Our packing houses receive citrus in wooden bins and empty them by forklift, which bruises fruit and ties up a driver. We need a fruit bin tipping machine, complete with its receiving belt, bin conveyors and stacker for the empties.

1. Volume: 15 lines a year.
2. Bins are 1,200 x 1,200 x 640 mm, on three runners. An empty one weighs about 50 kg, and a full one up to 800 kg.
3. Empty at least 30 bins an hour.
4. No fruit may leave the bin while it is turning. After that, let it out over 20 seconds or more, never in one rush. Dry handling only.
5. Deliver the fruit at least 1.6 m above the floor, where our washer's chute begins.
6. All our bins travel 560 mm above the floor. Bins from the neighbouring line must be able to cross under the fruit at that level.
7. A forklift sets full bins down up to 40 mm off centre. The line must straighten them.
8. Hand back the empties in stacks of four, ready for the forks.
9. The line must fit a floor of 14 x 7.5 m with 3.8 m of clear height. The floor is concrete and takes anchors.
10. Supply is 400 V three-phase, 16 A. The hall is dusty, with dripping water: IP43.
11. A raised load must stay up if power or a supply line fails. Put a stop button at every working place. We provide the fence and light curtain, and the line must obey them.
12. The maker is a steel fabricator for packing houses. It has no foundry or moulds, and its deburring drum takes no part longer than 300 mm.

The designer's answer:

**What the bin asks of the line**

Thirty bins an hour leaves 120 s for each. A full bin weighs 800 x 9.81 = 7.85 kN. Its inside, 1.15 x 1.15 x 0.515 m, holds 0.68 m³, or about 400 kg of citrus. I size the tilt, seat and conveyors for 800 kg, and the fruit flow for 400 kg.

**Where to put the tilt axis**

*Through the bin's middle.* This needs the least torque. But turned 113°, the pouring edge is only about 200 mm above the floor. The belt would have to climb 1.4 m, and no bin could cross under it.

*In front of the bin, 1,020 mm up.* The bin's middle is 1,325 mm behind the axis. At 113° the pouring edge stands 1,590 mm above the floor, and the lower wall slopes 23°, so round fruit rolls out. I take this one and pay for it in torque.

The belt's tail axis can then lie at 1,295 mm. A crossing bin is 560 + 640 = 1,200 mm high, and the belt's underside passes 67 mm above its nearest edge. Rising 10.5° over 2,720 mm, the belt ends with its head axis at 1,790 mm.

**Keeping the fruit in, then letting it out**

An open bin would empty while it turned. So the mouth is closed by a fixed clear hood and, over its lower part, a padded cover hinged at the pouring edge. At 113° the cover swings open through 74° and becomes the chute.

A throttle makes this last 25 s. That is 400 / 25 = 16 kg/s. The 1,900 mm belt at 0.18 m/s carries this in a layer about 80 mm deep, roughly one fruit.

Lowering a heavy mouth frame on to each bin would clamp it too. Instead the seat lifts the bin 120 mm against a fixed lip and rim rail, so the hood, the cover and its cylinders stay on one rigid frame.

**Oil or gearmotors**

Tilt, clamp, cover and stack lift are short, strong moves that must hold when stopped. A 15 kNm reducer would serve the tilt alone. One 2.2 kW pump giving 8.3 l/min serves all four, with holding valves on the cylinders. Endless moves keep electric drives.

| Axis | Needs | Gets |
|---|---|---|
| Tilt, two 63/40 cylinders | 800 kg x 9.81 x 1.325 m = 10.4 kNm; with the cradle about 14.3 (estimate) | 87 kN at 140 bar x 203 mm = 17.7 kNm at lift-off; 16.3 at 113° |
| Clamp, two 40/22 | 7.85 kN of weight, 8.3 kN of pad friction (7.85 x 765 / 580 x 2 x 0.4); with the seat about 18.2 kN (estimate) | 2 x 877 mm² x 12 MPa = 21.0 kN |
| Cover, two 40/22 | about 1.4 kNm from 400 kg of fruit, taken as a liquid; 2.8 from 800 kg | 19.3 kN at 110 bar x 166 mm = 3.2 kNm; 85 bar would give 2.5, too little for 800 kg |
| Stack lift, two 40/22 | about 3 kN (estimate) | 8.8 kN at 50 bar |
| Bin chains | 7.85 kN x 0.2 x 58 mm = 91 Nm | 230 Nm |
| Seat rollers, two of four driven | about 420 N for a full bin (estimate) | 2 x 600 N |
| Belt | 400 kg on 10.5°: 0.7 kN, plus friction | 235 Nm / 84 mm = 2.8 kN |

The cover's holding valves alone keep it shut if the supply fails. 800 kg puts 2.8 kNm / 166 mm / 1,753 mm² = 96 bar on them, so they are set to 130. Each cylinder then holds 11.4 kN. Its two crank plates, 110 mm wide at the hinge beam, see 11.4 kN x 166 mm = 1.9 kNm, or 47 MPa. Each hinge carries about 13 kN with the fruit (estimate). Its 25 mm pin bends with 13 kN x 23 mm = 0.30 kNm, or 195 MPa, and presses the mouth frame's 3 mm wall with about 240 MPa; S355 yields at 355.

**Pivot and base**

Each pivot carries at most about 57 kN: 50 from its cylinder at the relief valve's 160 bar, and 7 of weight. On a 50 x 70 mm bronze bush that is 16 MPa. The pin overhangs its post by 50 mm to the bush's middle, so it bends with 2.85 kNm: 2.85 x 10⁶ / 12,230 mm³ = 233 MPa. It is hardened 42CrMo4, which yields at 650 or more when quenched and tempered.

The cylinder pushes 140 mm above the axis of its base rail, a 100 x 160 x 8 tube: 7.0 kNm / 153,000 mm³ = 46 MPa. The post's inner plate is tied to the rail both through the cross beam and through a stub ahead of it, so this moment passes as a couple.

**Empties: round the corner and up from below**

With the stacker straight behind the tipper, the line would be about 8.6 m wide, and the floor gives 7.5. So the empties turn a corner on to a transfer conveyor.

Stacking each bin on top needs a lift of over 1.9 m. Lifting the stack and running the next bin under it needs about 0.7 m. Four gravity fingers latch into the lowest bin's fork openings. The cylinders have a stroke of 1.0 m.

**Pieces, materials and processes**

At 15 lines a year nothing earns a mould or casting. Joints are welded, and fits are bored or reamed afterwards.

| Family | Material | Process and what it asks |
|---|---|---|
| Base, cradle, seat, masts | S355 tube | sawn; square or mitred ends |
| Cranks, cheeks, lugs | S355 plate | laser-cut; pivots bored in line |
| Conveyor and belt frames, hopper walls | S235 | sawn, or laser-cut and folded |
| Pins | 42CrMo4 | turned, induction hardened, ground |
| Pivot bushes | phosphor bronze | turned, pressed in |
| Slide pads, mast rollers | PA6 | turned |
| Hood and side cheeks | 10 mm copolyester | routed; oversize holes for growth |
| Valve manifold | aluminium 6061-T6 | milled and drilled |
| Desk and button box | DC01 sheet | laser-cut, folded, welded |
| Conveyor shafts | C45 bright bar | sawn, keyseats milled |

Plates too long for the drum have their exposed edges broken 0.3 mm by hand, and so have the open ends of long tubes and the ends of the idle and tail shafts. The drive and head shafts each have a bare sawn end that is still sharp and must be broken too. Left sharp, a tank lid or a cover's tray could cut a hand.

Bought: cylinders, pump, valves, worm gearmotors, UCFL 207 bearings, chains, guide strips, seat and belt rollers, belt and switchgear.

**Cables and hoses**

Hoses and switch leads reach the cradle in a slack loop near the pivot. The cover's hoses go on through a 90 mm ribbed guard. The seat rollers' lead has a second loop, because the seat slides. Floor ducts link desk, button box and conveyors.

The trunking enters the desk through a slot with 0.5 mm of play all round, which would let water in. Sealant closes it. A foam plug closes the trunking's mouth round the mains cable, with sealant in the gap that is left.

**Assembly and service**

1. Lay the ducts, anchor the base and bolt on the power pack.
2. Set up the bin conveyors, but for the crossing one, and then the belt.
3. Lower the finished cradle ahead of the post stubs, move it back 150 mm and down the last 50, then fit pins and cylinders.
4. Set the two stop screws so that the seat rollers lie level with the chains.
5. Close the masts on the stacker's carriage, pass the crossing conveyor under the belt, then fit cabinets, hoses and cables. Last, seal the trunking and its cable where they enter the desk.

Pivot and tilt pins have grease nipples. Pins come out once their keepers are off. Chains and belt have screw take-ups.

**Check against the brief**

The model that follows has no way yet to catch the fruit that drops under the cover's edge, and it leaves the bare ends of the drive and head shafts sharp. Both hold up its release, as do the points left open below.

| Need | Verdict |
|---|---|
| 1. 15 a year | Met: no tooling beyond jigs |
| 2. 800 kg bin | Met in force for tilt, clamp, cover, chains and seat rollers; the cover is to be tested with 800 kg at its 110 bar. Under the bin's weight each seat fork bends with 3.9 kN x 765 mm = 3.0 kNm, or about 65 MPa, and the clamping force adds to this; the fatigue of its mitred weld under both is still to be worked out |
| 3. 30 bins an hour | Not yet shown: tilt 27, pour 25, shut 5, return 16, seat 4, bin change 11, stack lift 12, stack lowering 17 = 117 s, or 30 an hour. This leaves little in hand, 3 s for all starts, stops and valve switching, so it must be timed. If they take longer, the stack must be lifted during the pour, when the cover needs only 1.6 l/min |
| 4. Closed while turning; 20 s or more | Closed: met by calculation for the cover, for 800 kg too, with 3.2 kNm against 2.8. Not met for the hood's batten once the cover opens: 800 kg, taken as a liquid, puts about 2.0 N/mm (estimate) x (1,320 mm)² / 8 = 0.44 kNm on 1,240 mm³, or 350 MPa. S235 yields at 235, so it needs a deeper angle. The cover takes 25 s to open; how evenly the fruit follows is to be tested |
| 5. 1.6 m delivery | Met in height: head axis at 1.79 m. Not yet met for all the fruit: early in the pour some may drop short of the belt |
| 6. Crossing at 560 mm | Met while the belt's lower run is kept taut: 67 mm clear below it, and at least 24 beside the button box |
| 7. 40 mm off centre | Met in size: flared guides take about 60. Their strength under an 800 kg bin is to be tested |
| 8. Stacks of four | Met: three bins are held at 1,520 mm, 320 above the fourth, and the pick-up guides stay below the fork openings |
| 9. Floor and height | Met: 12.5 x 6.5 m; 3.44 m with three bins held up at full stroke |
| 10. Supply; IP43 | Pump 4.8 A, belt 1.9, seat rollers 0.8 and two chain motors 5.4 make 12.9 A, plus the 24 V supply: met only if the controller never runs a third chain motor with them, and this interlock is still to be written. All five would make 21 A. IP43 to be tested, with the desk sealed round trunking and cable |
| 11. Holding and stops | Met but for the belt: holding valves or brakes; five stop buttons, and the fence on the same relay. The loaded belt pulls back with 0.7 kN x 84 mm = 59 Nm; its motor has no brake, and a worm of 66% efficiency may not lock, so it needs one |
| 12. Maker's limits | Met, once the drive and head shafts have their bare ends broken by hand, like all else that is too long for the drum |

Weak spots, of which I accept only the last:

- Opened through 76°, the cover would hold its screws only 15 mm over the belt. With 400 kg in the bin, deflection and play may use 13 of that (estimate), and a heavier bin may touch. So the cylinders' stroke ends at 74°, where the screws stand 37 mm over the belt. The chute then falls only 7°, and how fruit leaves it is to be tested.
- Early in the opening, the cover's edge is still 0.6 to 0.75 m above the belt. Fruit rolling over it then falls that far. At first the edge also stands behind the belt's tail, so some fruit may drop short of it. Bruising and spillage must be tested. Before that, a way must be worked out to catch the fruit under the edge's whole path and to soften its fall, clear of the power pack and of the cradle's legs, which swing just behind the belt's tail.
- The seat's switches are set for 640 mm bins only.

design.py (build123d, millimetres) builds the pieces and their assembly, and ends with product, the parts list, where each made piece names the folder of its shop programs. Its other words: bodies: what moves as one, the first standing still; joins: how the copies of a body hold; joints: a tree, each at 0 in the pose drawn; stops: copies that meet at the end of a range; loops: pins that close a linkage; couples: gears, screws, belts and cables; cables: drawn only; order: each copy with the way it comes from, and how far; show: about six seconds of the product at work; stands: false if it is held, hung or bolted down; mounted: what a wall, door or bench holds; prop: only held or worked on; yearly: how many are made in a year; spec: the ratings, loads, sizes and flows of such a product; drives: what moves each axis; tools: tool points with their payload. Part 1 of 6:

FILE: design.py
"""In-line hydraulic fruit bin tipper, with its receiving belt, bin conveyors and stacker.

x runs from the belt to the stacker and y along the tilt axis. Tube sections are (width, height, wall).
"""

import math
from collections import defaultdict
from functools import cache

from build123d import *


X, Y, Z = Vector(1, 0, 0), Vector(0, 1, 0), Vector(0, 0, 1)
SIDES = (-1, 1)  # near, far
EDGE_BREAK = 0.3  # on the open cut edges of plates and tubes that are too long for the tumbler

# Bin, and the level at which it travels
BIN, BIN_H, BIN_WALL, PALLET_H, RUNNER = 1200, 640, 25, 100, 100
TRACK_Z = 560
BIN_X = 1325  # middle of the lowered bin, behind the tilt axis
BIN_FRONT = BIN_X - BIN / 2

# Main axes
PIVOT_Z, TILT = 1020, 113  # height of the tilt axis, and the pouring angle
CLAMP_STROKE = 250
COVER_OPEN = 74  # the open cover falls 7 degrees toward the belt, and its screws clear it by 37
STACK_STROKE = 1000

# Base
BEAM, SIDE_BEAM, POST, LEG, LIGHT_BEAM, TIE = (100, 160, 8), (80, 160, 4), (80, 100, 4), (80, 80, 3), (60, 100, 3), (60, 60, 3)
CAP_T, FOOT, FOOT_T, ANCHOR_PITCH = 3, 200, 12, 150
BEAM_Z, CROSS_X, RAIL_FRONT = 430, 260, -1160
BEAM_TOP, BEAM_UNDER = BEAM_Z + BEAM[1] / 2, BEAM_Z - BEAM[1] / 2
POST_Y, POST_T, POST_TOP = 912, 12, 960
POST_FACE = POST_Y + POST[0] / 2 + POST_T
STUB_X, SADDLE_RIM, SADDLE_FLARE, SADDLE_R = 30, 12, 40, 80  # the stub from each rail to its post, and the plate that it meets
SIDE_FRONT, SIDE_REAR = -160, 645
SIDE_TOP = BEAM_TOP + SIDE_BEAM[1]
OUTRIGGER, OUTRIGGER_Y, REAR_X, REAR_HALF = (60, 100, 6), 470, 2020, 560
OUTRIGGER_TOP = BEAM_UNDER + LIGHT_BEAM[1]
STOP_BAR, STOP_TOP, STOP_TAP, STRIKER, PAD_T = 35, 750, 40, 80, 12  # posts on which the lowered cradle stands
BIN_EYE = (BIN / 2 - 5, 740)
LINER = {10: (16, 2.5), 16: (24, 3.5)}  # by bolt: tubes welded in where it would crush a hollow section
TAB, TAB_T, TAB_HOLE = (36, 92), 6, 70  # switch brackets

# Pivot: 50 f7 pin in a 50 x 60 x 70 bush
PIVOT_D, BUSH_D, BUSH_L, BOSS_D, BOSS_L, SEAL_L, THRUST_T = 50, 60, 70, 90, 90, 7, 4
PIVOT_PIN_L, GREASE_DEPTH, TILT_GREASE_DEPTH, KEEPER_T, PIN_TAIL = 220, 50, 38, 6, 16
PIN_PLAY, BUSH_GRIP, HINGE_BUSH_GRIP = 0.06, 0.09, 0.06  # a bush's bore closes by its grip
CENTRE_D, CENTRE_DEPTH = 4.6, 4  # 60 degree centre hole in long turned pieces

# Cylinders: bore, barrel, rod, stroke, closed centres, pin, eye width
TILT_RAM = (63, 75, 40, 590, 880, 30, 41)  # its stroke ends at the pouring angle
CLAMP_RAM = (40, 50, 22, CLAMP_STROKE, 505, 20, 25)
COVER_RAM = (40, 50, 22, 259, 799, 20, 25)  # its stroke ends with the cover shut, and with it open
STACK_RAM = (40, 50, 22, STACK_STROKE, 0, 20, 25)
RAM_Y, RAM_FOOT, CRANK_PIN, CRANK_T = 640, (-1100, 570), (-235, -260), 15
LUG_T, LUG_H, LUG_W = 10, 45, 48
KEEPER_BOLTS = {20: [(0, -22)], 25: [(-16, -26), (16, -26)], 30: [(0, -27)], 50: [(-32, -38), (32, -38)]}  # by pin, from its axis

# Cradle, measured from the tilt axis with the cradle down
ARM, SPAR, SLEEVE, MOUTH_BEAM = (60, 80, 4), (80, 80, 6), (100, 120, 5), (100, 60, 3)
ARM_Y, ARM_Z, ARM_TIP = 810, 360, -790
UPRIGHT_X, UPRIGHT_FOOT, SPAR_Z = 150, -480, (-440, -90)
CHEEK_T, WEB_T = 10, 10
FORK_Y, SLEEVE_X, SLEEVE_Z = 330, 560, (-250, 670)
RIM_Z, MOUTH_X, MOUTH_HALF, GUIDE_FOOT = 300, 670, 715, -220
GUIDE_T, GUIDE_HALF, GUIDE_FLARE = 3, 780, (100, 55)
LIP, LIP_T, LIP_BACK = (105, 1280), 6, 4  # it ends short of the bin's inner wall
GUARD_AT, GUARD_D, GUARD_L = (245, -170), 90, 540  # ribbed hose guard

# Seat
FORK, SEAT_TIE, FORK_DROP = (80, 100, 5), (60, 60, 4), 50
SEAT_Z = RIM_Z - BIN_H
SEAT_LIFT = PIVOT_Z + SEAT_Z - TRACK_Z
FORK_Z = SEAT_Z - FORK_DROP - FORK[1] / 2
FORK_TIP, SLIDER_TOP = 1885, 530
KNEE, KNEE_T = (152, FORK[0]), 10
KNEE_SETBACK = KNEE_T / 2 / math.cos(math.radians(45))
SKID_GAP, SKID_HALF, SKID_T, SKID_Z = 1090, 520, 12, (-90, -10)  # the rails that hold the rollers, under the bin's level
SEAT_ROLLER_D, SEAT_ROLLER_L, SEAT_ROLLER_Y, SEAT_SPINDLE_D, SPINDLE_FLATS, SPINDLE_TAP = 89, 1070, (-450, -150, 150, 450), 25, 18, 26
SEAT_SPINDLE_HALF = SKID_GAP / 2 + SKID_T - 1
PUCK_D, PUCK_T, PUCK_SPIGOT, PUCK_Z = 55, 4.7, 20, (-90, 490)
SEAT_PLAY, SLIDER_SWITCH_GAP = 2, 2.5  # sideways between the two welded sleeves; the switches stand clear of it
SLIDER_INSET = (SLEEVE[0] - FORK[0]) / 2
CLAMP_X, CLAMP_Y = 575, 130

# Mouth frame
FRAME, BAR = (120, 60, 3), (50, 50, 3)
FRAME_Y, FRAME_Z, FRAME_REAR, FRAME_BOLTS = 750, 370, 1980, (-740, 50)
RIM_RAIL_T, BAR_AT, BRACKET_T = 10, (1620, 525), 8
FRAME_FACE, FRAME_TOP = FRAME_Y + FRAME[1] / 2, FRAME_Z + FRAME[0] / 2

CLEAR_T, CLEAR_HOLE = 10, 10  # the holes leave the sheet room to grow
HOOD_X, HOOD_HALF, HOOD_TAB = (1352, 1940), 685, (50, 130)
BATTEN, BATTEN_T, BATTEN_X, BATTEN_TOE = (40, 35), 4, 1440, 14  # angle across the hood's free edge
HOOD_RAIL_BOLTS, HOOD_TAB_BOLTS = [(1915, y) for y in (-380, 0, 380)], [(x, side * 660) for x in (BATTEN_X, 1740) for side in SIDES]
BATTEN_BOLTS = [(x, y) for x, y in HOOD_TAB_BOLTS if x == BATTEN_X]
SIDE_CHEEK_Y, SIDE_CHEEK = 605, [(750, 322, 5), (1400, 322, 10), (1380, 520, 200), (1310, 690, 80), (855, 852, 20), (744, 406, 40)]
CHEEK_PLATE, CHEEK_SLOT = [(945, 382, 15), (1254, 325, 15), (1361, 462, 15), (1030, 524, 15)], (100, 45, (1130, 440))
CHEEK_BOLTS, CHEEK_STAYS, CHEEK_STAY_Z, CHEEK_STAY_H = [(990, 405), (1045, 495), (1200, 362), (1310, 445)], (1050, 1240), 395, 50

# Cover, measured from its hinge with the cover shut
HINGE_X, HINGE_Z, HINGE_D, HINGE_BUSH_D, HINGE_PIN_L, HINGE_PAD_T = 700, 355, 25, 32, 130, 12
HINGE_BEAM, RIB = (60, 60, 4), (40, 30, 3)
HINGE_FLANGE_T, HINGE_PLAY = 4, 2  # the bushes' flanges, and their end play in the welded mouth frame
HINGE_BOSS_Y = FRAME_Y - FRAME[1] / 2 - HINGE_FLANGE_T - HINGE_PLAY / 2
HINGE_HALF, COVER_HALF, COVER_L, APRON_L, RIB_Y = 710, 595, 680, 40, (-560, -190, 190, 560)
COVER_T, FOAM_T, FOAM_X, APRON_T, EDGE_T = 2, 12, (-14, 645), 4, 12
COVER_RAM_Y, COVER_CRANK, COVER_CRANK_ANGLE = 680, 215, 55
APRON_BOLTS = (-480, -240, 0, 240, 480)

# Power pack, measured from the middle of the tank's feet
PACK_AT, TANK, TANK_T, TANK_R = (-890, -80), (320, 600, 300), 3, 20
TANK_FOOT, TANK_FOOT_X, TANK_BOLT_Y = (60, 740, 6), 120, 350
TANK_RIM, RIM_T, GASKET_T, GASKET_GAP, LID_T = (376, 656), 8, 2, 1.6, 12
LID_BOLTS = [(x, y) for x in (-175, 175) for y in (-315, 0, 315)] + [(0, -315), (0, 315)]
LID_Z = TANK_FOOT[2] + TANK[2] + RIM_T + GASKET_GAP + LID_T
MOTOR_Y, MOTOR_FLANGE, MOTOR_PCD, MOTOR_SPIGOT, MOTOR_SHAFT = 160, 250, 215, 180, 28  # IEC 100 B5
BELL_H, FLANGE_T, PUMP_BOLTS = 135, 15, [(x, y) for x in (-36, 36) for y in (-48, 48)]
MANIFOLD, MANIFOLD_Y, STATIONS = (220, 70, 75), -200, (-75, -25, 25, 75)
MANIFOLD_BOLTS = [(x, y) for x in (-50, 50) for y in (-27, 27)]
VALVE_BOLTS = ((-15.5, -20.25), (-16.25, 20.25), (16.25, 20.25), (15.5, -20.25))  # ISO 4401 size 03
VALVE_PORTS = {"P": (10.4, 1.25), "T": (-10.4, 1.25), "A": (0, -7.55), "B": (0, 9.95)}  # ISO 4401 size 03
SANDWICH_H, VENT_PLUG = 40, (-8, 125, 58)  # pressure valves under the solenoid valves, and the plug of the venting coil
PORT_D, PORT_LEAN, GALLERY_D, GALLERY_DEPTH, WORK_PORT_DEPTH = 6.5, 10, 10, 58, {"A": 14, "B": 37}
G14, G14_CORE, G14_PITCH = 13.16, 11.8, 1.337  # G1/4
FILTER_AT, FILTER_D, FILTER_BOLT, BREATHER_AT, SIGHT_AT, DRAIN_AT = (80, -35), 56, 45, (-70, -35), (-200, 225), (0, 30)

# Shafts, flange bearings UCFL 207, keys DIN 6885 and shaft-mounted worm gearmotors
SHAFT_D, KEY, KEYSEAT, KEY_GRIP, KEY_L, LONG_KEY_L = 35, (10, 8), 5, 0.03, 32, 70
BEARING_BOLTS, BEARING_HALF, BEARING_EAR, BEARING_H, BEARING_L, COLLAR_Z = 130, 80.5, 16, 34, 44.4, 39.5
SHAFT_HOLE = SHAFT_D + 9
GEAR_CASE, GEAR_FOOT, WORM_AT = (206, 238, 130), 103, (90, 85)  # size 90: case, shaft to foot, and the worm's offset from the shaft and place along it
TORQUE_ARM, ARM_EYE_L, STUD_D, STUD_PAD_T, GEAR_L, GEAR_KEY_Z, GEAR_COLLAR_Z, MOTOR_BOX = 200, 20, 20, 10, 170, 85, 161, (170, 260)

# Bin conveyors, measured from the floor under the driven shaft; chain 12B-1 on 19 teeth
SHORT_RUN, LONG_RUN, GAUGE = 1495, 3705, 1100
CHAIN_R, CHAIN_H, CHAIN_W, TEETH, TOOTH_W, HUB_D, HUB_L = 58, 16, 22, 19, 11, 58, 26
SHAFT_Z = TRACK_Z - CHAIN_R - CHAIN_H / 2
TRACK_RAIL, TRACK_TUBE, GUIDE_TUBE = (40, 80, 3), (50, 50, 2), (30, 40, 2)
STRIP, STRIP_FLOOR, STRIP_PITCH, STRIP_SLOT, STRIP_SINK = (39, 16), 8, {SHORT_RUN: 600, LONG_RUN: 850}, 10, 0.5  # chain guides
RAIL_TOP = TRACK_Z - CHAIN_H - STRIP_FLOOR
RAIL_Z, RAIL_SETBACK = RAIL_TOP - TRACK_RAIL[1] / 2, 75
RAIL_IN, RAIL_OUT = (GAUGE - TRACK_RAIL[0]) / 2, (GAUGE + TRACK_RAIL[0]) / 2
END_PLATE_T, TRESTLE_X, TRACK_LEG_Y, SMALL_FOOT, SMALL_FOOT_T = 15, 300, 500, 120, 10
TRESTLE_Z = RAIL_Z - 10
SHAFT_HALF, TRACK_GEAR_Y, TRACK_EARTH_X = 587, 630, 490
CHAIN_TAKE_UP, IDLER_BOLTS, PLATE_TAIL, JACK_H = 10, (135, 185), 215, 12  # the take-up is worth one double link
DOG_X, DOG_H, DOG_SWITCH_Z = 140, 42, 404  # where a pusher dog waits
GUIDE_Y, GUIDE_Z, SHORT_GUIDE, LONG_GUIDE, SHORT_GUIDE_X, GUIDE_LEAD = 630, 650, 950, 3100, 510, 55
LOW_GUIDE_Z, END_STOP_X, END_STOP_L = 561, 3545, 80  # where the stack is forked off
LEAD_IN, LEAD_IN_T, LEAD_IN_LEAN = (760, 120), 4, 25  # where a bin is set down
INFEED_Y, OUTFEED_Y, STACK_AT, STACK_TRACK_X, CROSS_TRACK_AT = -690, 715, (6000, 2900), (4420, 4650), (-2030, 1800)
CROSSINGS, CROSSING_DIP, RAMP_HALF, RAMP_L = (-550, 0, 200), 4, 250, 60  # skids that carry an empty bin across the transfer
WAITING_Y, CROSS_BIN_Y = -1550, 900

# Belt conveyor, measured from the tail drum's axis along the slope
BELT_AT, BELT_SLOPE, BELT_RUN, BELT_W, BELT_T = (-1105, 1295), 10.5, 2720, 1900, 3
DRUM_D, SHELL_D, DRUM_WALL, DRUM_L, DISC_T = 168, 152, 3, 1910, 15  # over its lagging, and bare
DRUM_HUB_D, DRUM_HUB_Y, DRUM_SCREW_Z = 80, 935, 58  # weld-on hubs, as long as their keys
LAGGING_HALF, V_GUIDE, V_GUIDE_PLAY = 928, (10, 6), 2  # the belt's guide strips run against the ends of the lagging
CHANNEL_Y, CHANNEL_Z, CHANNEL_X, CHANNEL_FLANGE, CHANNEL_T = 1040, (-72, 143), (-BELT_RUN - 140, 215), 60, 4
CARRIER, CARRIER_T, CARRIER_BOLTS, TAKE_UP = (230, 124), 15, [(x, z) for x in (-100, 100) for z in (-42, 42)], (-15, 35)
BELT_TIES, BELT_TIE_Z = (-350, -1350, -2350), -30
ROLLER_X, ROLLER_D, ROLLER_L, SPINDLE_HALF, ROLLER_RAIL_T = range(-450, -2251, -300), 60, 1800, 910, 6
ROLLER_Z = (DRUM_D - ROLLER_D) / 2
BELT_RIBS, ABUTMENT_X, TENSION_Y, RIB_T = (-290, -1660), -140, 23, 12
BELT_LEG_X, BELT_LEG_TOP, LOW_TIE_Z, CROSS_TIE_Z = (-930, -3590), (1232, 1720), 300, 200
BELT_LEG_Y, WEB_INSIDE = CHANNEL_Y + TIE[0] / 2, CHANNEL_Y - CHANNEL_T
BRACE, BRACE_ENDS = (30, 50, 2), ((-930, 1060), (-1500, LOW_TIE_Z))
WALL_T, WALL_Y, WALL_FLANGE, WALL_FLARE, WALL_H, WALL_LOW, WALL_TAPER = 3, 940, 112, 14, 520, 90, (85, -2100)
WALL_BOLTS, WALL_BOLT_Y = range(120, -2800, -580), 1005
BOARD, BOARD_T, BOARD_BOLTS, BOARD_BOLT_H = (1000, 135), 12, (-2760, -2360, -1960), 55
SKIRT, SKIRT_T = (-52, 45), 4  # up and down the wall from its foot
TAIL_BOARD_Z, TAIL_BOARD_H, TAIL_NOTCH = 92, 280, (630, 40)  # its notch takes the open cover
LEVEL_EYE = (-750, 190)
BELT_GEAR_Y = 1102

# Stacker, measured from the floor under the stack
MAST, SOLE, GUARD_BAR, LIFT_POST, FINGER_BEAM = (80, 80, 4), (100, 60, 3), (80, 40, 3), (120, 60, 4), (60, 80, 4)
MAST_X, MAST_Y, MAST_TOP, SOLE_HALF, HEAD_T, STACK_DROP = 150, 900, 2130, 520, 15, 40
WHEEL_D, WHEEL_L, WHEEL_Z, WHEEL_PLAY, FLANGE_PLAY = 100, 120, (520, 1040), 0.5, 1.5
AXLE_D, AXLE_PLAY, AXLE_HALF, AXLE_PIN_D, AXLE_PIN_X, END_PIN_L = 25, 0.25, 200, 8, 35, 40
LIFT_Y = MAST_Y - MAST[0] / 2 - WHEEL_D / 2
LIFT_PIN_Z, RING_Z, RING_X = 930, 2080, 750
RING_Y = LIFT_Y - LIFT_POST[1] / 2 - TIE[0] / 2
STACK_RAM_Y, STACK_RAM_BOLTS = LIFT_Y + LIFT_POST[1] / 2 + LUG_H, [(x, y) for x in (-45, 45) for y in (-20, 20)]
FINGER_X, FINGER_T, FINGER_HALF, FINGER_SWING = 300, 25, 360, 15
FINGER_Z, FLAG_X, RELEASE_LIFT = 400, 260, 310
FINGER_PLAY = 2  # between its welded lugs, for plate as rolled
FINGER_GRIP = FINGER_T + FINGER_PLAY + 2 * LUG_T
SHIELD, SHIELD_T, SHIELD_Z, SHIELD_BOLT_X = (1150, 280, 1530), 2, (250, 1400), 450
STACK_COUNT = 4
DIVIDER, DIVIDER_BOLT, DIVIDER_FOOT_T, DIVIDER_PORT = (110, 70, 70), 70, 4, 35  # flow divider

# Button box and desk
BOX, BOX_T, BOX_AT, DOOR_H, DOOR_LAP = (400, 228, 450), 1.5, (-1174, -1031, 735), 17, 6
SEAL_T, SEAL_GAP = 3, 2  # foam gaskets, free and squeezed
BRACKET_PLATE_T, BOX_PAD_T, BOX_PADS, BOX_BOLTS = 6, 8, (70, 180), (90, 360)
DOOR_FACE = -SEAL_GAP - BOX_T
BOX_RAILS, DOOR_HINGES, DOOR_SCREWS, BOX_ENTRY = (170, 335), (55, 395), (60, 300), (95, 133)
ENTRY, ENTRY_BOLT, ENTRY_PITCH = (130, 104), 79, (21, 26)  # cable entry plate
BUTTON_HOLE, OPERATOR_D, OPERATOR_L, CLINCH_HOLE, DOOR_SCREW_X = 22.5, 19, 45, 8.7, 180
ISOLATOR_BODY, ISOLATOR_L, ISOLATOR_BOLTS = 46, 70, [(side * 30, side * 30) for side in SIDES]
BOX_BUTTONS = [(x, z) for z in (165, 245) for x in (-135, -65, 5, 75)]
BOX_SELECTORS, BOX_MUSHROOMS, ISOLATOR_AT = ((-135, 320), (-70, 320)), ((-70, 395), (5, 320)), (130, 375)
DESK, DESK_T, DESK_AT, DESK_SLOPE = (430, 800, 1095), 2, (-230, -2080), 20
DESK_BUTTONS, DESK_KEY = [(u, 290 - 70 * k) for u in (-75, 5) for k in range(6)], (95, 160)
DESK_STOP = (0, -320)
DESK_RAILS, HATCH, HATCH_Z = (560, 860), (750, 1180), 620  # the back's line of screws
DESK_ENTRY, MAIN_ISOLATOR, DESK_LID = (200, 130), (300, 950), (500, 830, 25)
RAIL_L, RAIL_H = 340, 7.5  # EN 60715 top-hat rail, 35 x 7.5

# Emergency stops at the belt's head and at the stacker
STATION, STATION_BOLT, STATION_EAR_T, STATION_Z, PEDESTAL_AT = (80, 70), 52, 6, 1050, (6660, 2020)

# Trunking
TRUNK, TRUNK_Y, TRUNK_Z, TRUNK_X, TRUNK_LOW, ELBOW_R = (60, 100, 1.5), -1320, 2375, (-4100, 110), 300, 90
TRUNK_POSTS, STAY_Z, TRUNK_PLUG_T = (BELT_LEG_X[0], -3950), 1130, 30
FLOOR_DUCT, DUCT_CORNER, DUCT_ENDS, DUCT_START = (120, 60, 2), (960, -420), (-820, -1460), 230
LINE_DUCT, LINE_DUCT_X, LINE_DUCT_Y = (80, 50, 1.5), (1500, 5850), (-1570, 2560)  # under the conveyors
OUTLET_D, OUTLETS_Y, OUTLETS_X = 36, (-1150, 1000, 1750), (1700, 4535)


# ---------------------------------------------------------------- Shapes that many pieces share

def polar(radius, degrees):
    return radius * math.cos(math.radians(degrees)), radius * math.sin(math.radians(degrees))


def rise(run, degrees):
    return run * math.tan(math.radians(degrees))


def outline(corners, plane=Plane.XY):
    """A sketch through corners (x, y), or (x, y, radius) where one is rounded."""
    with BuildSketch(plane) as sketch:
        Polygon(*[corner[:2] for corner in corners], align=None)
        for x, y, radius in (corner for corner in corners if len(corner) == 3):
            fillet(sketch.vertices().sort_by_distance((x, y, 0))[0], radius)
    return sketch.sketch


def oblong(length, width, radius, x=0, y=0):
    return [(x + i * length / 2, y + k * width / 2, radius) for i, k in ((-1, -1), (1, -1), (1, 1), (-1, 1))]


def hollow(section, plane):
    """A cold-formed hollow section, with corners of two walls' radius."""
    width, height, wall = section
    with BuildSketch(plane) as sketch:
        RectangleRounded(width, height, 2 * wall)
        RectangleRounded(width - 2 * wall, height - 2 * wall, wall, mode=Mode.SUBTRACT)
    return sketch.sketch


def folded(line, thickness, radius, plane):
    """The section of a folded sheet: one face follows the line, and the metal lies on its left."""
    points = [Vector(*point) for point in line]
    lefts = [Z.cross(b - a).normalized() for a, b in zip(points, points[1:])]
    near, far = [], []
    for point, before, after in zip(points, [lefts[0], *lefts], [*lefts, lefts[-1]]):
        other = point + (before + after) * thickness / (1 + before.dot(after))
        turn = before.cross(after).Z
        radii = [(), ()] if abs(turn) < 1e-9 else [(radius + thickness,), (radius,)][:: 1 if turn > 0 else -1]
        near.append((point.X, point.Y, *radii[0]))
        far.append((other.X, other.Y, *radii[1]))
    return outline(near + far[::-1], plane)


def rounds(circles, plane=Plane.XY):
    """A sketch of circles (x, y, diameter)."""
    with BuildSketch(plane) as sketch:
        for x, y, diameter in circles:
            with Locations((x, y)):
                Circle(diameter / 2)
    return sketch.sketch


def side_view(y=0):
    """The plane of x and z at this y; its normal is -y."""
    return Plane.XZ.offset(-y)


def sawn(section, length, start=0, end=0, across=(), down=(), one_wall=(), top=()):
    """Tube along x, its ends cut at the angles start and end. Holes are (x, offset, diameter): through both sides, through top and bottom, in the +y wall, or in the top."""
    width, height, _ = section
    with BuildPart() as tube:
        extrude(hollow(section, Plane.YZ.offset(-height)), length + 2 * height)
        for x, angle, keep in ((0, start, Keep.TOP), (length, end, Keep.BOTTOM)):
            split(bisect_by=Plane((x, 0, 0), z_dir=(1, 0, -rise(1, angle))), keep=keep)
        if across:
            extrude(rounds(across, Plane.XZ), width, both=True, mode=Mode.SUBTRACT)
        if down:
            extrude(rounds(down), height, both=True, mode=Mode.SUBTRACT)
        if one_wall:
            extrude(rounds(one_wall, Plane.XZ), width, dir=Y, mode=Mode.SUBTRACT)
        if top:
            extrude(rounds(top), height, mode=Mode.SUBTRACT)
    return tube.part


def plate(corners, thickness, holes=(), windows=()):
    """A flat piece about z = 0, with holes (x, y, diameter) and windows given by their corners."""
    with BuildPart() as flat:
        extrude(outline(corners), thickness / 2, both=True)
        for window in windows:
            extrude(outline(window), thickness, both=True, mode=Mode.SUBTRACT)
        if holes:
            extrude(rounds(holes), thickness, both=True, mode=Mode.SUBTRACT)
    return flat.part


def dressed(sheet, thickness, edge):
    """A laser-cut piece with its cut edges broken on both faces, but for its round holes; with no edge, the piece as cut."""
    is_through = lambda line: line.geom_type == GeomType.LINE and abs(line.length - thickness) < 1e-4
    with BuildPart() as piece:
        add(sheet)
        if edge:
            cuts = [face for face in piece.faces() if any(map(is_through, face.edges()))]
            chamfer([line for face in cuts for line in face.edges() if not (is_through(line) or line.is_closed)], edge)
    return piece.part


def deburred(tube, edge, ends=(0, -1)):
    """A sawn tube or bar with the edges of these ends rounded; with no edge, the piece as sawn."""
    with BuildPart() as piece:
        add(tube)
        if edge:
            cuts = piece.faces().filter_by(GeomType.PLANE).sort_by(Axis.X)
            fillet([line for end in ends for line in cuts[end].edges()], edge)
    return piece.part


def cap(section):
    """Closes a tube, one wall smaller so that the weld lies in the corner."""
    width, height, wall = section
    return plate(oblong(width - wall, height - wall, 1.5 * wall), CAP_T)


def liner(bolt, length):
    diameter, wall = LINER[bolt]
    with BuildPart() as tube:
        Cylinder(diameter / 2, length)
        Hole(diameter / 2 - wall)
    return tube.part


def liner_hole(bolt):
    return LINER[bolt][0] + 0.25


def lathe_view(profile):
    """The half section through (diameter, z), for revolving about z."""
    return outline([(diameter / 2, z) for diameter, z in profile], Plane.XZ)


def turned(profile):
    with BuildPart() as piece:
        revolve(lathe_view(profile), Axis.Z)
    return piece.part


def bore(diameter, length, edge):
    """The profile of a bore from z = length back to 0, with a lead-in at each end."""
    return [(diameter + 2 * edge, length), (diameter, length - edge), (diameter, edge), (diameter + 2 * edge, 0)]


def journal(diameter, length, edge):
    """The profile of a round from z = 0 to length, chamfered at each end."""
    return [(diameter - 2 * edge, 0), (diameter, edge), (diameter, length - edge), (diameter - 2 * edge, length)]


def stepped(*steps):
    """The profile of a solid round that is (diameter, from z, to z) in turn."""
    return [(0, steps[0][1]), *[(diameter, z) for diameter, low, high in steps for z in (low, high)], (0, steps[-1][2])]


def slot(length, width, plane, at=(0, 0), rotation=0):
    with BuildSketch(plane) as sketch:
        with Locations(at):
            SlotOverall(length, width, rotation=rotation)
    return sketch.sketch


def hexagon(flats, z=0):
    with BuildSketch(Plane.XY.offset(z)) as sketch:
        RegularPolygon(flats / 2, 6, major_radius=False)
    return sketch.sketch


def block(x, y, z):
    """The sketch and height of a box between the pairs x, y and z, to be passed to extrude."""
    return outline([(x[0], y[0]), (x[1], y[0]), (x[1], y[1]), (x[0], y[1])], Plane.XY.offset(z[0])), z[1] - z[0]


def tray(length, width, depth, thickness):
    """A panel whose face is z = 0, with four edges folded down and relieved corners; returns the sections and their half lengths."""
    inset = 2 * thickness + 1
    edges = lambda size: [(size / 2, -depth), (size / 2, 0), (-size / 2, 0), (-size / 2, -depth)]
    return [(folded(edges(length), thickness, thickness, Plane.XZ), width / 2 - inset), (folded(edges(width), thickness, thickness, Plane.YZ), length / 2 - inset)]


def thread(diameter, pitch, start, end, male=False):
    return {"male": male, "d": diameter, "pitch": pitch, "from": list(start), "to": list(end)}


# ---------------------------------------------------------------- Standard parts

WASHERS = {6: (6.4, 12, 1.6), 8: (8.4, 16, 1.6), 10: (10.5, 20, 2), 12: (13, 24, 2.5), 24: (25, 44, 4)}  # bore, outside, thickness
WASHER_T, SPINDLE_WASHER_T = WASHERS[6][2], 4
HEXAGONS = {4: (7, 2.8, 3.2), 6: (10, 4, 5.2), 8: (13, 5.3, 6.8), 10: (16, 6.4, 8.4), 12: (18, 7.5, 10.8), 14: (21, 8.8, 12.8), 16: (24, 10, 14.8)}  # flats, head, nut


@cache
def make_bolt(diameter, length):
    flats, head, _ = HEXAGONS[diameter]
    with BuildPart() as bolt:
        extrude(hexagon(flats), head)
        revolve(lathe_view([(0, 0), (diameter, 0), (diameter, 0.6 - length), (diameter - 1.2, -length), (0, -length)]), Axis.Z)
    return bolt.part


@cache
def make_nut(diameter):
    flats, _, height = HEXAGONS[diameter]
    with BuildPart() as nut:
        extrude(hexagon(flats), height)
        Hole(diameter / 2)
    return nut.part


@cache
def make_washer(diameter, outside=None, thickness=None):
    hole, *usual = WASHERS[diameter]
    outside, thickness = outside or usual[0], thickness or usual[1]
    return turned([(hole, 0), (outside, 0), (outside, thickness), (hole, thickness)])


@cache
def make_button_screw():
    """M8 x 20."""
    with BuildPart() as screw:
        revolve(lathe_view([(0, -20), (6.8, -20), (8, -19.4), (8, 0), (14, 0), (14, 0.7), (12.6, 1.8), (5.6, 4.4), (0, 4.4)]), Axis.Z)
        extrude(hexagon(5, 1.8), 4, mode=Mode.SUBTRACT)
    return screw.part


SUNK_HEAD = 11.2


@cache
def make_sunk_screw():
    """M5 x 12; the top of its head is z = 0."""
    with BuildPart() as screw:
        revolve(lathe_view([(0, -12), (4, -12), (5, -11.5), (5, (5 - SUNK_HEAD) / 2), (SUNK_HEAD, 0), (0, 0)]), Axis.Z)
        extrude(hexagon(3, -2), 3, mode=Mode.SUBTRACT)
    return screw.part


EARTH_FLANGE, EARTH_LUG_T, EARTH_LUG_L, LOCK_WASHER_T = 3, 1, 24, 0.7


@cache
def make_lock_washer():
    return turned([(6.4, 0), (11, 0), (11, LOCK_WASHER_T), (6.4, LOCK_WASHER_T)])


@cache
def make_earth_stud():
    return turned(stepped((10, 0, EARTH_FLANGE), (6, EARTH_FLANGE, EARTH_FLANGE + 10)))


@cache
def make_earth_lug():
    """Its crimp points along x."""
    with BuildPart() as lug:
        extrude(outline([(-6, -6, 5), (6, -6), (13, -2), (13, 2), (6, 6), (-6, 6, 5)]), EARTH_LUG_T)
        extrude(rounds([(0, EARTH_LUG_T / 2, 6)], Plane.YZ.offset(12)), EARTH_LUG_L - 12)
        Hole(3.2)
    return lug.part


@cache
def make_cap_screw(diameter, length):
    with BuildPart() as screw:
        revolve(lathe_view(stepped((diameter, -length, 0), (1.5 * diameter + 1, 0, diameter))), Axis.Z)
        extrude(hexagon(diameter - 1, diameter / 2), diameter, mode=Mode.SUBTRACT)
    return screw.part


@cache
def make_set_screw(diameter, length):
    with BuildPart() as screw:
        revolve(lathe_view([(0, 0), (diameter, 0), (diameter, 0.6 - length), (diameter - 1.2, -length), (0, -length)]), Axis.Z)
        extrude(hexagon(diameter / 2, -0.4 * length), length, mode=Mode.SUBTRACT)
    return screw.part


@cache
def make_key(length):
    with BuildPart() as key:
        extrude(slot(length, KEY[0], Plane.XY), KEY[1])
    return key.part


@cache
def make_sensor():
    """M18 x 1 barrel; the sensing face is z = 0."""
    return turned(stepped((16.5, 0, 4), (18, 4, 60), (12, 60, 72)))


@cache
def make_sensor_nut():
    with BuildPart() as nut:
        extrude(hexagon(24), 4)
        Hole(9)
    return nut.part


# ---------------------------------------------------------------- Cylinders: x along the rod, pins along y

def chamber(ram):
    """Where the piston runs, from the barrel's pin, and the piston's length."""
    size, _, _, stroke, closed, pin, _ = ram
    piston, head = 0.6 * size, closed - 4 * pin
    return head - stroke - piston, head, piston


def axial(steps):
    """The half section of rounds (diameter, from x, to x), for revolving about x."""
    return outline([(x, diameter / 2) for diameter, x in stepped(*steps)])


def eye(pin, width):
    return rounds([(0, 0, 2 * pin)], Plane.XZ), width / 2


def valve_block(ram):
    """x and top of the load-holding valve on the barrel, where both hoses end."""
    return chamber(ram)[0] + 45, ram[1] / 2 + 32


def barrel(ram):
    size, outside, rod_d, _, closed, pin, width = ram
    tail, head, _ = chamber(ram)
    valve_x, valve_top = valve_block(ram)
    with BuildPart() as piece:
        extrude(*eye(pin, width), both=True)
        revolve(axial([(width - 1, 0.6 * pin, 2.2 * pin), (outside, 2.2 * pin, closed - 2.4 * pin)]), Axis.X)
        extrude(*block((valve_x - 40, valve_x + 40), (-20, 20), (0, valve_top)))
        extrude(rounds([(head - 12, 0, 24)]), outside / 2 + 20)
        extrude(rounds([(0, outside / 2 + 10, 10)], Plane.YZ.offset(valve_x)), head - 12 - valve_x)  # pipe to the rod side
        revolve(axial([(size, tail, head), (rod_d + 0.1, head, closed)]), Axis.X, mode=Mode.SUBTRACT)
        extrude(rounds([(0, 0, pin)], Plane.XZ), width, both=True, mode=Mode.SUBTRACT)
    return piece.part


def rod(ram, back=None):
    """Eye at the origin, piston toward -x."""
    size, _, rod_d, _, closed, pin, width = ram
    tail, _, piston = chamber(ram)
    back = back or tail - closed
    with BuildPart() as piece:
        extrude(*eye(pin, width), both=True)
        revolve(axial([(size - 0.1, back, back + piston), (rod_d, back + piston, -0.6 * pin)]), Axis.X)
        extrude(rounds([(0, 0, pin)], Plane.XZ), width, both=True, mode=Mode.SUBTRACT)
    return piece.part


def clevis_grip(ram, cheek):
    return ram[6] + 1 + 2 * cheek


def keeper_depth(diameter):
    """From the pin's axis to the floor of its keeper slot."""
    return round(diameter / 3)


def kept_pin(diameter, length, grease_depth=0):
    """Inner end at z = 0 with its grease way; the keeper's slot is on the -y side near the outer end."""
    with BuildPart() as pin:
        revolve(lathe_view([(0, CENTRE_DEPTH), (CENTRE_D, 0), *journal(diameter - PIN_PLAY, length, 1.5), (0, length)]), Axis.Z)
        extrude(*block((-diameter, diameter), (-diameter, -keeper_depth(diameter)), (length - PIN_TAIL - 0.2, length - PIN_TAIL + KEEPER_T + 0.2)), mode=Mode.SUBTRACT)
        if grease_depth:
            revolve(lathe_view([(0, 0), (8, 0), (8, 10), (7, 10), (7, grease_depth + 5), (0, grease_depth + 7.1)]), Axis.Z, mode=Mode.SUBTRACT)
            extrude(rounds([(0, grease_depth, 4)], Plane.XZ), diameter, dir=Y, mode=Mode.SUBTRACT)
    return pin.part


def keeper(diameter, hole):
    """Its straight edge lies in the pin's slot, and stops it from turning or walking out."""
    (x, y), top = KEEPER_BOLTS[diameter][-1], -keeper_depth(diameter) - 0.1
    return plate(oblong(max(2 * x + 3.2 * hole, 1.6 * diameter), 2 * (top - y), 3, y=y), KEEPER_T, [(*at, hole) for at in KEEPER_BOLTS[diameter]])


def pin_holes(diameter, x, y, toward):
    """A cylinder pin's hole, and the M8 of its keeper, which lies at this angle from it."""
    u, v = polar(-KEEPER_BOLTS[diameter][0][1], toward)
    return [(x, y, diameter), (x + u, y + v, 8)]


# ---------------------------------------------------------------- Base

@cache
def make_cross_beam(edge=EDGE_BREAK):
    return deburred(sawn(BEAM, 2 * POST_Y + SIDE_BEAM[0]), edge)


@cache
def make_base_rail():
    return sawn(BEAM, CROSS_X - BEAM[0] / 2 - RAIL_FRONT)


@cache
def make_post_stub():
    """Ties the post to its rail ahead of the cross beam, behind the swing of the cradle's leg"""
    return sawn(BEAM, POST_Y - POST[0] / 2 - POST_T - RAM_Y - BEAM[0] / 2)


@cache
def make_beam_cap():
    return cap(BEAM)


@cache
def make_side_beam(edge=EDGE_BREAK):
    return deburred(sawn(SIDE_BEAM, SIDE_REAR - SIDE_FRONT), edge)


@cache
def make_side_beam_cap():
    return cap(SIDE_BEAM)


@cache
def make_pivot_post():
    return sawn(POST, POST_TOP - SIDE_TOP)


@cache
def make_post_cap():
    return cap(POST)


def post_plate(tail, saddle=()):
    """About the tilt axis; its gusset runs forward and down on to the side beam."""
    foot, top = BEAM_TOP + 12 - PIVOT_Z, SIDE_TOP - PIVOT_Z
    root = (62, top - 12, SADDLE_R) if saddle else (62, top + 25, 40)
    corners = [(-62, 68, 35), (-62, top + 125, 60), (-255, top + 35, 15), (SIDE_FRONT - 5, foot), *saddle, (tail, foot), (tail, top - 12), root, (62, 68, 35)]
    return plate(corners, POST_T, [(0, 0, PIVOT_D), *[(*at, 10) for at in KEEPER_BOLTS[PIVOT_D]]])


@cache
def make_post_plate(edge=EDGE_BREAK):
    return dressed(post_plate(110), POST_T, edge)


@cache
def make_saddle_plate(edge=EDGE_BREAK):
    """The post's inner plate closes the stub and straddles the cross beam, which share the tilt cylinder's moment"""
    top, toe, half, front = BEAM_TOP - PIVOT_Z, BEAM_UNDER - SADDLE_RIM - PIVOT_Z, BEAM[0] / 2 + 0.3, STUB_X - BEAM[0] / 2
    notch = [(CROSS_X - half, toe), (CROSS_X - half, top, 12), (CROSS_X + half, top, 12), (CROSS_X + half, toe)]
    saddle = [(front - SADDLE_FLARE, top + 12, 40), (front - SADDLE_RIM, toe, 20), *notch, (CROSS_X + half + 20, toe)]
    return dressed(post_plate(CROSS_X + half + SADDLE_FLARE, saddle), POST_T, edge)


@cache
def make_short_leg():
    return sawn(LEG, BEAM_UNDER - FOOT_T)


@cache
def make_tall_leg():
    return sawn(LEG, BEAM_TOP - FOOT_T)


@cache
def make_foot_plate():
    return plate(oblong(FOOT, FOOT, 15), FOOT_T, [(side * ANCHOR_PITCH / 2, side * ANCHOR_PITCH / 2, 18) for side in SIDES])  # shimmed level on M16 floor anchors


@cache
def make_outrigger():
    return sawn(OUTRIGGER, REAR_X - LIGHT_BEAM[0] / 2 - CROSS_X - BEAM[0] / 2)


@cache
def make_rear_beam(edge=EDGE_BREAK):
    return deburred(sawn(LIGHT_BEAM, 2 * REAR_HALF), edge)


@cache
def make_tank_bearer():
    half = RAM_Y - BEAM[0] / 2
    return sawn(TIE, 2 * half, down=[(half + PACK_AT[1] + side * TANK_BOLT_Y, 0, liner_hole(10)) for side in SIDES])


@cache
def make_bearer_liner():
    return liner(10, TIE[0])


@cache
def make_anchor_lug():
    foot = BEAM_TOP - RAM_FOOT[1]
    return plate([(-55, foot), (85, foot), (30, 42, 36), (-45, 42, 36)], CRANK_T, pin_holes(TILT_RAM[5], 0, 0, -90))


def tilted(x, z, angle=TILT):
    """Where a point of the cradle lies above the floor at this tilt."""
    point = Vector(x, 0, z).rotate(Axis.Y, -angle)
    return point.X, PIVOT_Z + point.Z


@cache
def make_stop_post():
    """Square bar whose top, z = 0, is tapped for the screw that levels the cradle."""
    with BuildPart() as post:
        extrude(outline(oblong(STOP_BAR, STOP_BAR, 1)), OUTRIGGER_TOP - STOP_TOP)
        revolve(lathe_view([(0, 0), (16, 0), (16, -STOP_TAP), (14, -STOP_TAP), (14, -STOP_TAP - 6), (0, -STOP_TAP - 10.2)]), Axis.Z, mode=Mode.SUBTRACT)
    return post.part


@cache
def make_eye_bracket(edge=EDGE_BREAK):
    """About its photocell; its foot stands on the end of the rear beam."""
    end, foot = REAR_HALF - 5 - BIN_EYE[0], OUTRIGGER_TOP - BIN_EYE[1]
    return dressed(plate([(end - 70, foot), (end, foot), (22, -30, 60), (22, 22, 15), (-22, 22, 15)], TAB_T, [(0, 0, 18)]), TAB_T, edge)


@cache
def make_switch_tab():
    width, height = TAB
    return plate([(0, -width / 2), (height, -width / 2, 12), (height, width / 2, 12), (0, width / 2)], TAB_T, [(TAB_HOLE, 0, 18)])


# ---------------------------------------------------------------- Pivot and tilt cylinders

@cache
def make_pivot_boss():
    return turned(journal(BOSS_D, BOSS_L, 1) + bore(BUSH_D, BOSS_L, 1))


@cache
def make_pivot_bush():
    return turned(journal(BUSH_D + BUSH_GRIP, BUSH_L, 1) + bore(PIVOT_D + BUSH_GRIP, BUSH_L, 0.5))


@cache
def make_wiper_seal():
    return turned([(BUSH_D, 0), (BUSH_D, SEAL_L), (PIVOT_D - PIN_PLAY, SEAL_L), (PIVOT_D - PIN_PLAY, SEAL_L - 1.5), (BUSH_D - 4, SEAL_L - 3), (BUSH_D - 4, 0)])


@cache
def make_thrust_washer():
    """Faced to suit the welded posts, for 0.5 of play."""
    return turned(journal(BOSS_D - 5, THRUST_T, 0.5) + bore(PIVOT_D + 0.5, THRUST_T, 0.5))


@cache
def make_pivot_pin():
    return kept_pin(PIVOT_D, PIVOT_PIN_L, GREASE_DEPTH)


@cache
def make_pivot_keeper():
    return keeper(PIVOT_D, 11)


@cache
def make_grease_nipple():
    with BuildPart() as nipple:
        revolve(lathe_view(stepped((8, -5.5, 0), (4.5, 0, 7), (6.5, 7, 10))), Axis.Z)
        extrude(hexagon(9), 3)
    return nipple.part


@cache
def make_tilt_barrel():
    return barrel(TILT_RAM)


@cache
def make_tilt_rod():
    return rod(TILT_RAM)


@cache
def make_tilt_pin():
    return kept_pin(TILT_RAM[5], clevis_grip(TILT_RAM, CRANK_T) + PIN_TAIL + 2, TILT_GREASE_DEPTH)


@cache
def make_tilt_keeper():
    return keeper(TILT_RAM[5], 9)


# ---------------------------------------------------------------- Cradle

@cache
def make_cradle_spar():
    return sawn(SPAR, 2 * (ARM_Y - ARM[0] / 2 - CHEEK_T))


@cache
def make_cradle_upright():
    return sawn(ARM, ARM_Z - UPRIGHT_FOOT, end=45)


@cache
def make_cradle_leg():
    """Runs forward from the upright's top and holds the long end of the mouth frame."""
    return sawn(ARM, UPRIGHT_X - ARM_TIP, start=-45, across=[(UPRIGHT_X - x, FRAME_Z - ARM_Z, liner_hole(16)) for x in FRAME_BOLTS])


@cache
def make_frame_liner():
    return liner(16, ARM[0])


@cache
def make_leg_cap():
    return cap(ARM)


@cache
def make_leg_shoe():
    return plate([(-45, -75, 20), (10, -75, 20), (110, -35, 10), (110, 20, 10), (-45, 20, 8)], BRACKET_T, [(0, 0, 17)])


@cache
def make_pivot_cheek(edge=EDGE_BREAK):
    back = UPRIGHT_X + ARM[1] / 2 - 8
    corners = [(back, UPRIGHT_FOOT), (back, 110), (110, 110), (-62, 55, 55), (-62, -150, 60), (-205, -195, 15), (-225, -340, 15), (50, -410, 60), (100, UPRIGHT_FOOT)]
    return dressed(plate(corners, CHEEK_T, [(0, 0, BOSS_D + 0.4)]), CHEEK_T, edge)


def spar_notches(mouth, floor):
    """Corners that go down round the upper spar and over the lower one, from the plate's edge at mouth to the spars' face at floor."""
    low, high, half = *SPAR_Z, SPAR[1] / 2
    return [(mouth, high + half + 25), (mouth, high + half + 0.3), (floor, high + half + 0.3, 9), (floor, high - half - 0.3, 9), (mouth, high - half - 0.3), (mouth, low + half), (floor, low + half, 9), (floor, low - half)]


@cache
def make_tilt_crank(edge=EDGE_BREAK):
    x, z = CRANK_PIN
    corners = [*spar_notches(UPRIGHT_X + 30, UPRIGHT_X - SPAR[0] / 2), (50, UPRIGHT_FOOT, 60), (x - 45, z - 35, 35), (x - 45, z + 35, 35), (70, SPAR_Z[1] + 65, 60)]
    return dressed(plate(corners, CRANK_T, [*pin_holes(TILT_RAM[5], x, z, 0), (10, z, 170)]), CRANK_T, edge)


@cache
def make_cradle_web(edge=EDGE_BREAK):
    back = SLEEVE_X - SLEEVE[1] / 2
    corners = [*spar_notches(UPRIGHT_X - 30, UPRIGHT_X + SPAR[0] / 2), (235, UPRIGHT_FOOT, 40), (back, SLEEVE_Z[0] + 10), (back, RIM_Z), (back - 60, RIM_Z, 30)]
    return dressed(plate(corners, WEB_T, [(*GUARD_AT, GUARD_D - 8), (380, 50, 130)]), WEB_T, edge)


SLIDER_SWITCHES = (SLIDER_TOP - SEAT_LIFT + 15, SLIDER_TOP - 15)  # uncovered with the seat down; covered with the bin clamped
SLIDER_SWITCH_X = -25  # beside the path of the pads' holes


@cache
def make_seat_sleeve(edge=EDGE_BREAK):
    return deburred(sawn(SLEEVE, SLEEVE_Z[1] - SLEEVE_Z[0], one_wall=[(z - SLEEVE_Z[0], SLIDER_SWITCH_X, 18) for z in SLIDER_SWITCHES]), edge)


@cache
def make_mouth_beam(edge=EDGE_BREAK):
    return deburred(sawn(MOUTH_BEAM, 2 * MOUTH_HALF), edge)


@cache
def make_striker_pad():
    return plate(oblong(STRIKER, STRIKER, 8), PAD_T)


@cache
def make_bin_guide_plate(edge=EDGE_BREAK):
    """The tipped bin lies on it; its flared ends lead the bin in and out."""
    out, back = GUIDE_FLARE
    line = [(-back, GUIDE_HALF + out), (0, GUIDE_HALF), (0, -GUIDE_HALF), (-back, -GUIDE_HALF - out)]
    with BuildPart() as guide:
        extrude(folded(line, GUIDE_T, GUIDE_T, Plane.XY), RIM_Z - GUIDE_FOOT, dir=Z)
    return dressed(guide.part, GUIDE_T, edge)


@cache
def make_mouth_lip(edge=EDGE_BREAK):
    return dressed(plate(oblong(*LIP, 10), LIP_T), LIP_T, edge)


@cache
def make_lug():
    """Its foot is at x = 0."""
    half = LUG_W / 2
    return plate([(0, -half), (LUG_H + half, -half, half - 1), (LUG_H + half, half, half - 1), (0, half)], LUG_T, pin_holes(CLAMP_RAM[5], LUG_H, 0, 180))


@cache
def make_clevis_pin():
    return kept_pin(CLAMP_RAM[5], clevis_grip(CLAMP_RAM, LUG_T) + PIN_TAIL + 2)


@cache
def make_clevis_keeper():
    return keeper(CLAMP_RAM[5], 9)


@cache
def make_guard_ring():
    reach = GUARD_AT[0] - UPRIGHT_X - ARM[1] / 2
    return plate([(-reach, -55), (55, -55, 50), (55, 55, 50), (-reach, 55)], WEB_T, [(0, 0, GUARD_D - 8)])


@cache
def make_hose_guard():
    root, pitch = GUARD_D - 8, 30
    ribs = [point for z in range(0, GUARD_L, pitch) for point in ((root, z + 8), (GUARD_D, z + 12), (GUARD_D, z + 18), (root, z + 22))]
    return turned([(root, 0), *ribs, (root, GUARD_L), (root - 6, GUARD_L), (root - 6, 0)])


# ---------------------------------------------------------------- Seat

@cache
def make_seat_slider():
    foot = FORK_Z + KNEE_SETBACK
    holes = [(z - foot, 0, PUCK_SPIGOT) for z in PUCK_Z]
    return sawn(FORK, SLIDER_TOP - foot, start=45, across=holes, down=holes)


@cache
def make_knee_plate():
    """Lies in the mitre of slider and fork, flush with their flanks, and turns the force in their walls."""
    return plate(oblong(*KNEE, 5), KNEE_T)


@cache
def make_seat_fork(edge=EDGE_BREAK):
    return deburred(sawn(FORK, FORK_TIP - SLEEVE_X - KNEE_SETBACK - rise(FORK[1] / 2, 40), start=45, end=40), edge, ends=[-1])


@cache
def make_seat_tie():
    return sawn(SEAT_TIE, 2 * FORK_Y - FORK[0])


@cache
def make_seat_skid(edge=EDGE_BREAK):
    """Sits over both forks; the flats of the rollers' spindles drop into its slots."""
    (low, high), flats, fork = SKID_Z, SPINDLE_FLATS / 2 + 0.15, FORK[0] / 2 + 0.3
    seat = -(SEAT_ROLLER_D + SEAT_SPINDLE_D) / 2
    slots = [corner for y in SEAT_ROLLER_Y[::-1] for corner in ((y + flats, high, 2), (y + flats, seat, 1), (y - flats, seat, 1), (y - flats, high, 2))]
    notches = [corner for y in (-FORK_Y, FORK_Y) for corner in ((y - fork, low), (y - fork, -FORK_DROP, 9), (y + fork, -FORK_DROP, 9), (y + fork, low))]
    return dressed(plate([(-SKID_HALF, low, 10), *notches, (SKID_HALF, low, 10), (SKID_HALF, high, 30), *slots, (-SKID_HALF, high, 30)], SKID_T), SKID_T, edge)


def roller_tube(diameter, wall, length, spindle):
    """About z, with a bearing in each end."""
    half, inside, hole = length / 2, diameter - 2 * wall, spindle + 0.05
    return turned([(diameter, -half), (diameter, half), (hole, half), (hole, half - 15), (inside, half - 15), (inside, 15 - half), (hole, 15 - half), (hole, -half)])


@cache
def make_seat_roller():
    return roller_tube(SEAT_ROLLER_D, 3, SEAT_ROLLER_L, SEAT_SPINDLE_D)

@cache
def make_seat_spindle(driven):
    """Its flats face along x. In a motor roller it carries the motor, its brake and its gears."""
    collar, end = SEAT_ROLLER_L / 2 - 15.1, SEAT_SPINDLE_HALF
    with BuildPart() as spindle:
        revolve(lathe_view(stepped((SEAT_SPINDLE_D, -end, -collar), (32, -collar, 20 - collar), (80 if driven else SEAT_SPINDLE_D, 20 - collar, 300 - collar), (SEAT_SPINDLE_D, 300 - collar, collar - 20), (32, collar - 20, collar), (SEAT_SPINDLE_D, collar, end))), Axis.Z)
        for side in SIDES:
            extrude(rounds([(0, 0, 10)], Plane.XY.offset(side * end)), -side * SPINDLE_TAP, mode=Mode.SUBTRACT)
            with Locations([(face * SPINDLE_FLATS, 0, side * (SKID_GAP / 2 + SKID_T)) for face in SIDES]):
                Box(SPINDLE_FLATS, SEAT_SPINDLE_D, 2 * SKID_T, mode=Mode.SUBTRACT)
    return spindle.part


def puck(thickness):
    spigot = PUCK_SPIGOT + 0.1
    return turned([(0, -thickness), (PUCK_D - 3, -thickness), (PUCK_D, 1.5 - thickness), (PUCK_D, 0), (spigot, 0), (spigot, 9), (spigot - 2, 10), (0, 10)])


@cache
def make_slide_pad():
    """Faced to suit its sleeve, which shuts it in."""
    return puck(PUCK_T)


@cache
def make_side_pad():
    """On each slider's outer flank, where it guides the seat sideways."""
    return puck(SLIDER_INSET - SLEEVE[2] - SEAT_PLAY / 2)


@cache
def make_clamp_barrel():
    return barrel(CLAMP_RAM)


@cache
def make_clamp_rod():
    return rod(CLAMP_RAM)


# ---------------------------------------------------------------- Mouth frame

def frame_side(side):
    """Its z looks outward, and the hinge's hole lies toward the bin."""
    holes = [(x - ARM_TIP, 0, liner_hole(16)) for x in FRAME_BOLTS] + [(HINGE_X - ARM_TIP, side * (FRAME_Z - HINGE_Z), HINGE_D)]
    return sawn(FRAME, FRAME_REAR - ARM_TIP, end=45, down=holes)


@cache
def make_frame_side():
    return frame_side(-1)


@cache
def make_far_frame_side():
    return frame_side(1)


@cache
def make_frame_end():
    return sawn(FRAME, 2 * FRAME_Y, start=-45, end=45)


@cache
def make_frame_cap():
    return cap(FRAME)


@cache
def make_rim_rail(edge=EDGE_BREAK):
    """The bin's rear rim is clamped against it; the far end runs out in a ski tip."""
    return dressed(plate([(-100, -430, 20), (50, -430, 5), (50, 440, 200), (95, 550, 8), (75, 575, 8), (-100, 575, 20)], RIM_RAIL_T, [(x - FRAME_REAR, y, 8) for x, y in HOOD_RAIL_BOLTS]), RIM_RAIL_T, edge)


@cache
def make_hood_tab():
    """About its screw; it runs along y, under the frame's side."""
    return plate(oblong(*HOOD_TAB, 8, y=HOOD_TAB[1] / 2 - 20), RIM_RAIL_T, [(0, 0, 8)])


@cache
def make_mouth_hood():
    """Closes what the cover leaves of the mouth; the shut cover laps over its edge."""
    front, rear = HOOD_X
    return plate(oblong(rear - front, 2 * HOOD_HALF, 10, x=(front + rear) / 2), CLEAR_T, [(*at, CLEAR_HOLE) for at in (*HOOD_RAIL_BOLTS, *HOOD_TAB_BOLTS)])


@cache
def make_hood_batten(edge=EDGE_BREAK):
    """Its foot, z = 0, lies on the hood and holds it against the fruit once the cover opens."""
    (width, height), toe = BATTEN, BATTEN_X - BATTEN_TOE
    with BuildPart() as batten:
        extrude(folded([(toe, 0), (toe + width, 0), (toe + width, height)], BATTEN_T, BATTEN_T, Plane.XZ), HOOD_HALF, both=True)
        extrude(rounds([(*at, 9) for at in BATTEN_BOLTS]), BATTEN_T, mode=Mode.SUBTRACT)
    return dressed(batten.part, BATTEN_T, edge)


@cache
def make_side_cheek():
    """Closes the wedge between the bin and the opening cover, as far as the belt."""
    return plate(SIDE_CHEEK, CLEAR_T, [(*at, CLEAR_HOLE) for at in CHEEK_BOLTS])


@cache
def make_cheek_plate(edge=EDGE_BREAK):
    length, width, at = CHEEK_SLOT
    with BuildPart() as piece:
        extrude(outline(CHEEK_PLATE), BRACKET_T / 2, both=True)
        for opening in (slot(length, width, Plane.XY, at), rounds([(*at, 8) for at in CHEEK_BOLTS])):
            extrude(opening, BRACKET_T, both=True, mode=Mode.SUBTRACT)
    return dressed(piece.part, BRACKET_T, edge)


@cache
def make_cheek_stay():
    """Its foot, on the cheek's plate, is at x = 0."""
    reach, half = FRAME_Y - FRAME[1] / 2 - SIDE_CHEEK_Y - CLEAR_T - BRACKET_T, CHEEK_STAY_H / 2
    return plate([(0, -half), (reach, -half), (reach, half), (0, half)], BRACKET_T)


@cache
def make_bar_bracket():
    foot = FRAME_Z - 45 - BAR_AT[1]
    return plate([(-90, foot, 8), (60, foot, 8), (35, 35, 15), (-35, 35, 15)], BRACKET_T)


@cache
def make_cross_bar():
    return sawn(BAR, 2 * FRAME_FACE)


@cache
def make_hinge_pad():
    return plate(oblong(90, 90, 8, y=7), HINGE_PAD_T, [(0, 0, HINGE_D), *[(*at, 8) for at in KEEPER_BOLTS[HINGE_D]]])


@cache
def make_hinge_pin():
    return kept_pin(HINGE_D, HINGE_PIN_L)


@cache
def make_hinge_keeper():
    return keeper(HINGE_D, 9)


# ---------------------------------------------------------------- Cover

COVER_SKIN = -HINGE_BEAM[1] / 2  # the tray's outer face


@cache
def make_hinge_beam():
    return sawn(HINGE_BEAM, 2 * HINGE_HALF)


@cache
def make_hinge_boss():
    return turned(journal(HINGE_BEAM[0] - 2 * HINGE_BEAM[2] - 0.3, 50, 1) + bore(HINGE_BUSH_D, 50, 0.5))


@cache
def make_hinge_bush():
    """Runs dry on its graphite plugs; its flange, under z = 0, is the thrust face."""
    body, inside, face = HINGE_BUSH_D + HINGE_BUSH_GRIP, HINGE_D + HINGE_BUSH_GRIP, -HINGE_FLANGE_T
    return turned([(44, face), (45, face + 0.5), (45, 0), (body, 0), (body, 39), (body - 2, 40), (inside + 1, 40), (inside, 39.5), (inside, face + 0.5), (inside + 1, face)])


@cache
def make_cover_crank():
    """Its heel is rounded to swing past the mouth beam."""
    x, z = polar(COVER_CRANK, COVER_CRANK_ANGLE)
    corners = [(-46, -46, 40), (46, -46, 25), (x + 34, z + 4, 20), (x - 8, z + 34, 20), (-46, 46, 25)]
    return plate(corners, LUG_T, pin_holes(COVER_RAM[5], x, z, COVER_CRANK_ANGLE + 180), [oblong(HINGE_BEAM[0] + 0.3, HINGE_BEAM[1] + 0.3, 2 * HINGE_BEAM[2])])


@cache
def make_cover_rib(edge=EDGE_BREAK):
    return deburred(sawn(RIB, COVER_L - RIB[0] - HINGE_BEAM[0] / 2), edge, ends=[-1])


@cache
def make_cover_edge(edge=EDGE_BREAK):
    return dressed(plate(oblong(RIB[0], 2 * COVER_HALF - 20, 3), EDGE_T, [(0, y, 6) for y in APRON_BOLTS]), EDGE_T, edge)


@cache
def make_cover_tray(edge=EDGE_BREAK):
    """Its heel closes the slot at the hinge to less than half a fruit."""
    heel = FOAM_X[0]
    return dressed(plate(oblong(COVER_L - heel, 2 * COVER_HALF, 5, x=(COVER_L + heel) / 2), COVER_T), COVER_T, edge)


@cache
def make_cover_pad():
    heel, toe = FOAM_X
    return plate(oblong(toe - heel, 2 * COVER_HALF - 4, 10, x=(heel + toe) / 2), FOAM_T)  # closed-cell, with a wipe-clean skin


def apron_holes():
    return [(0, y, 6.6) for y in APRON_BOLTS]
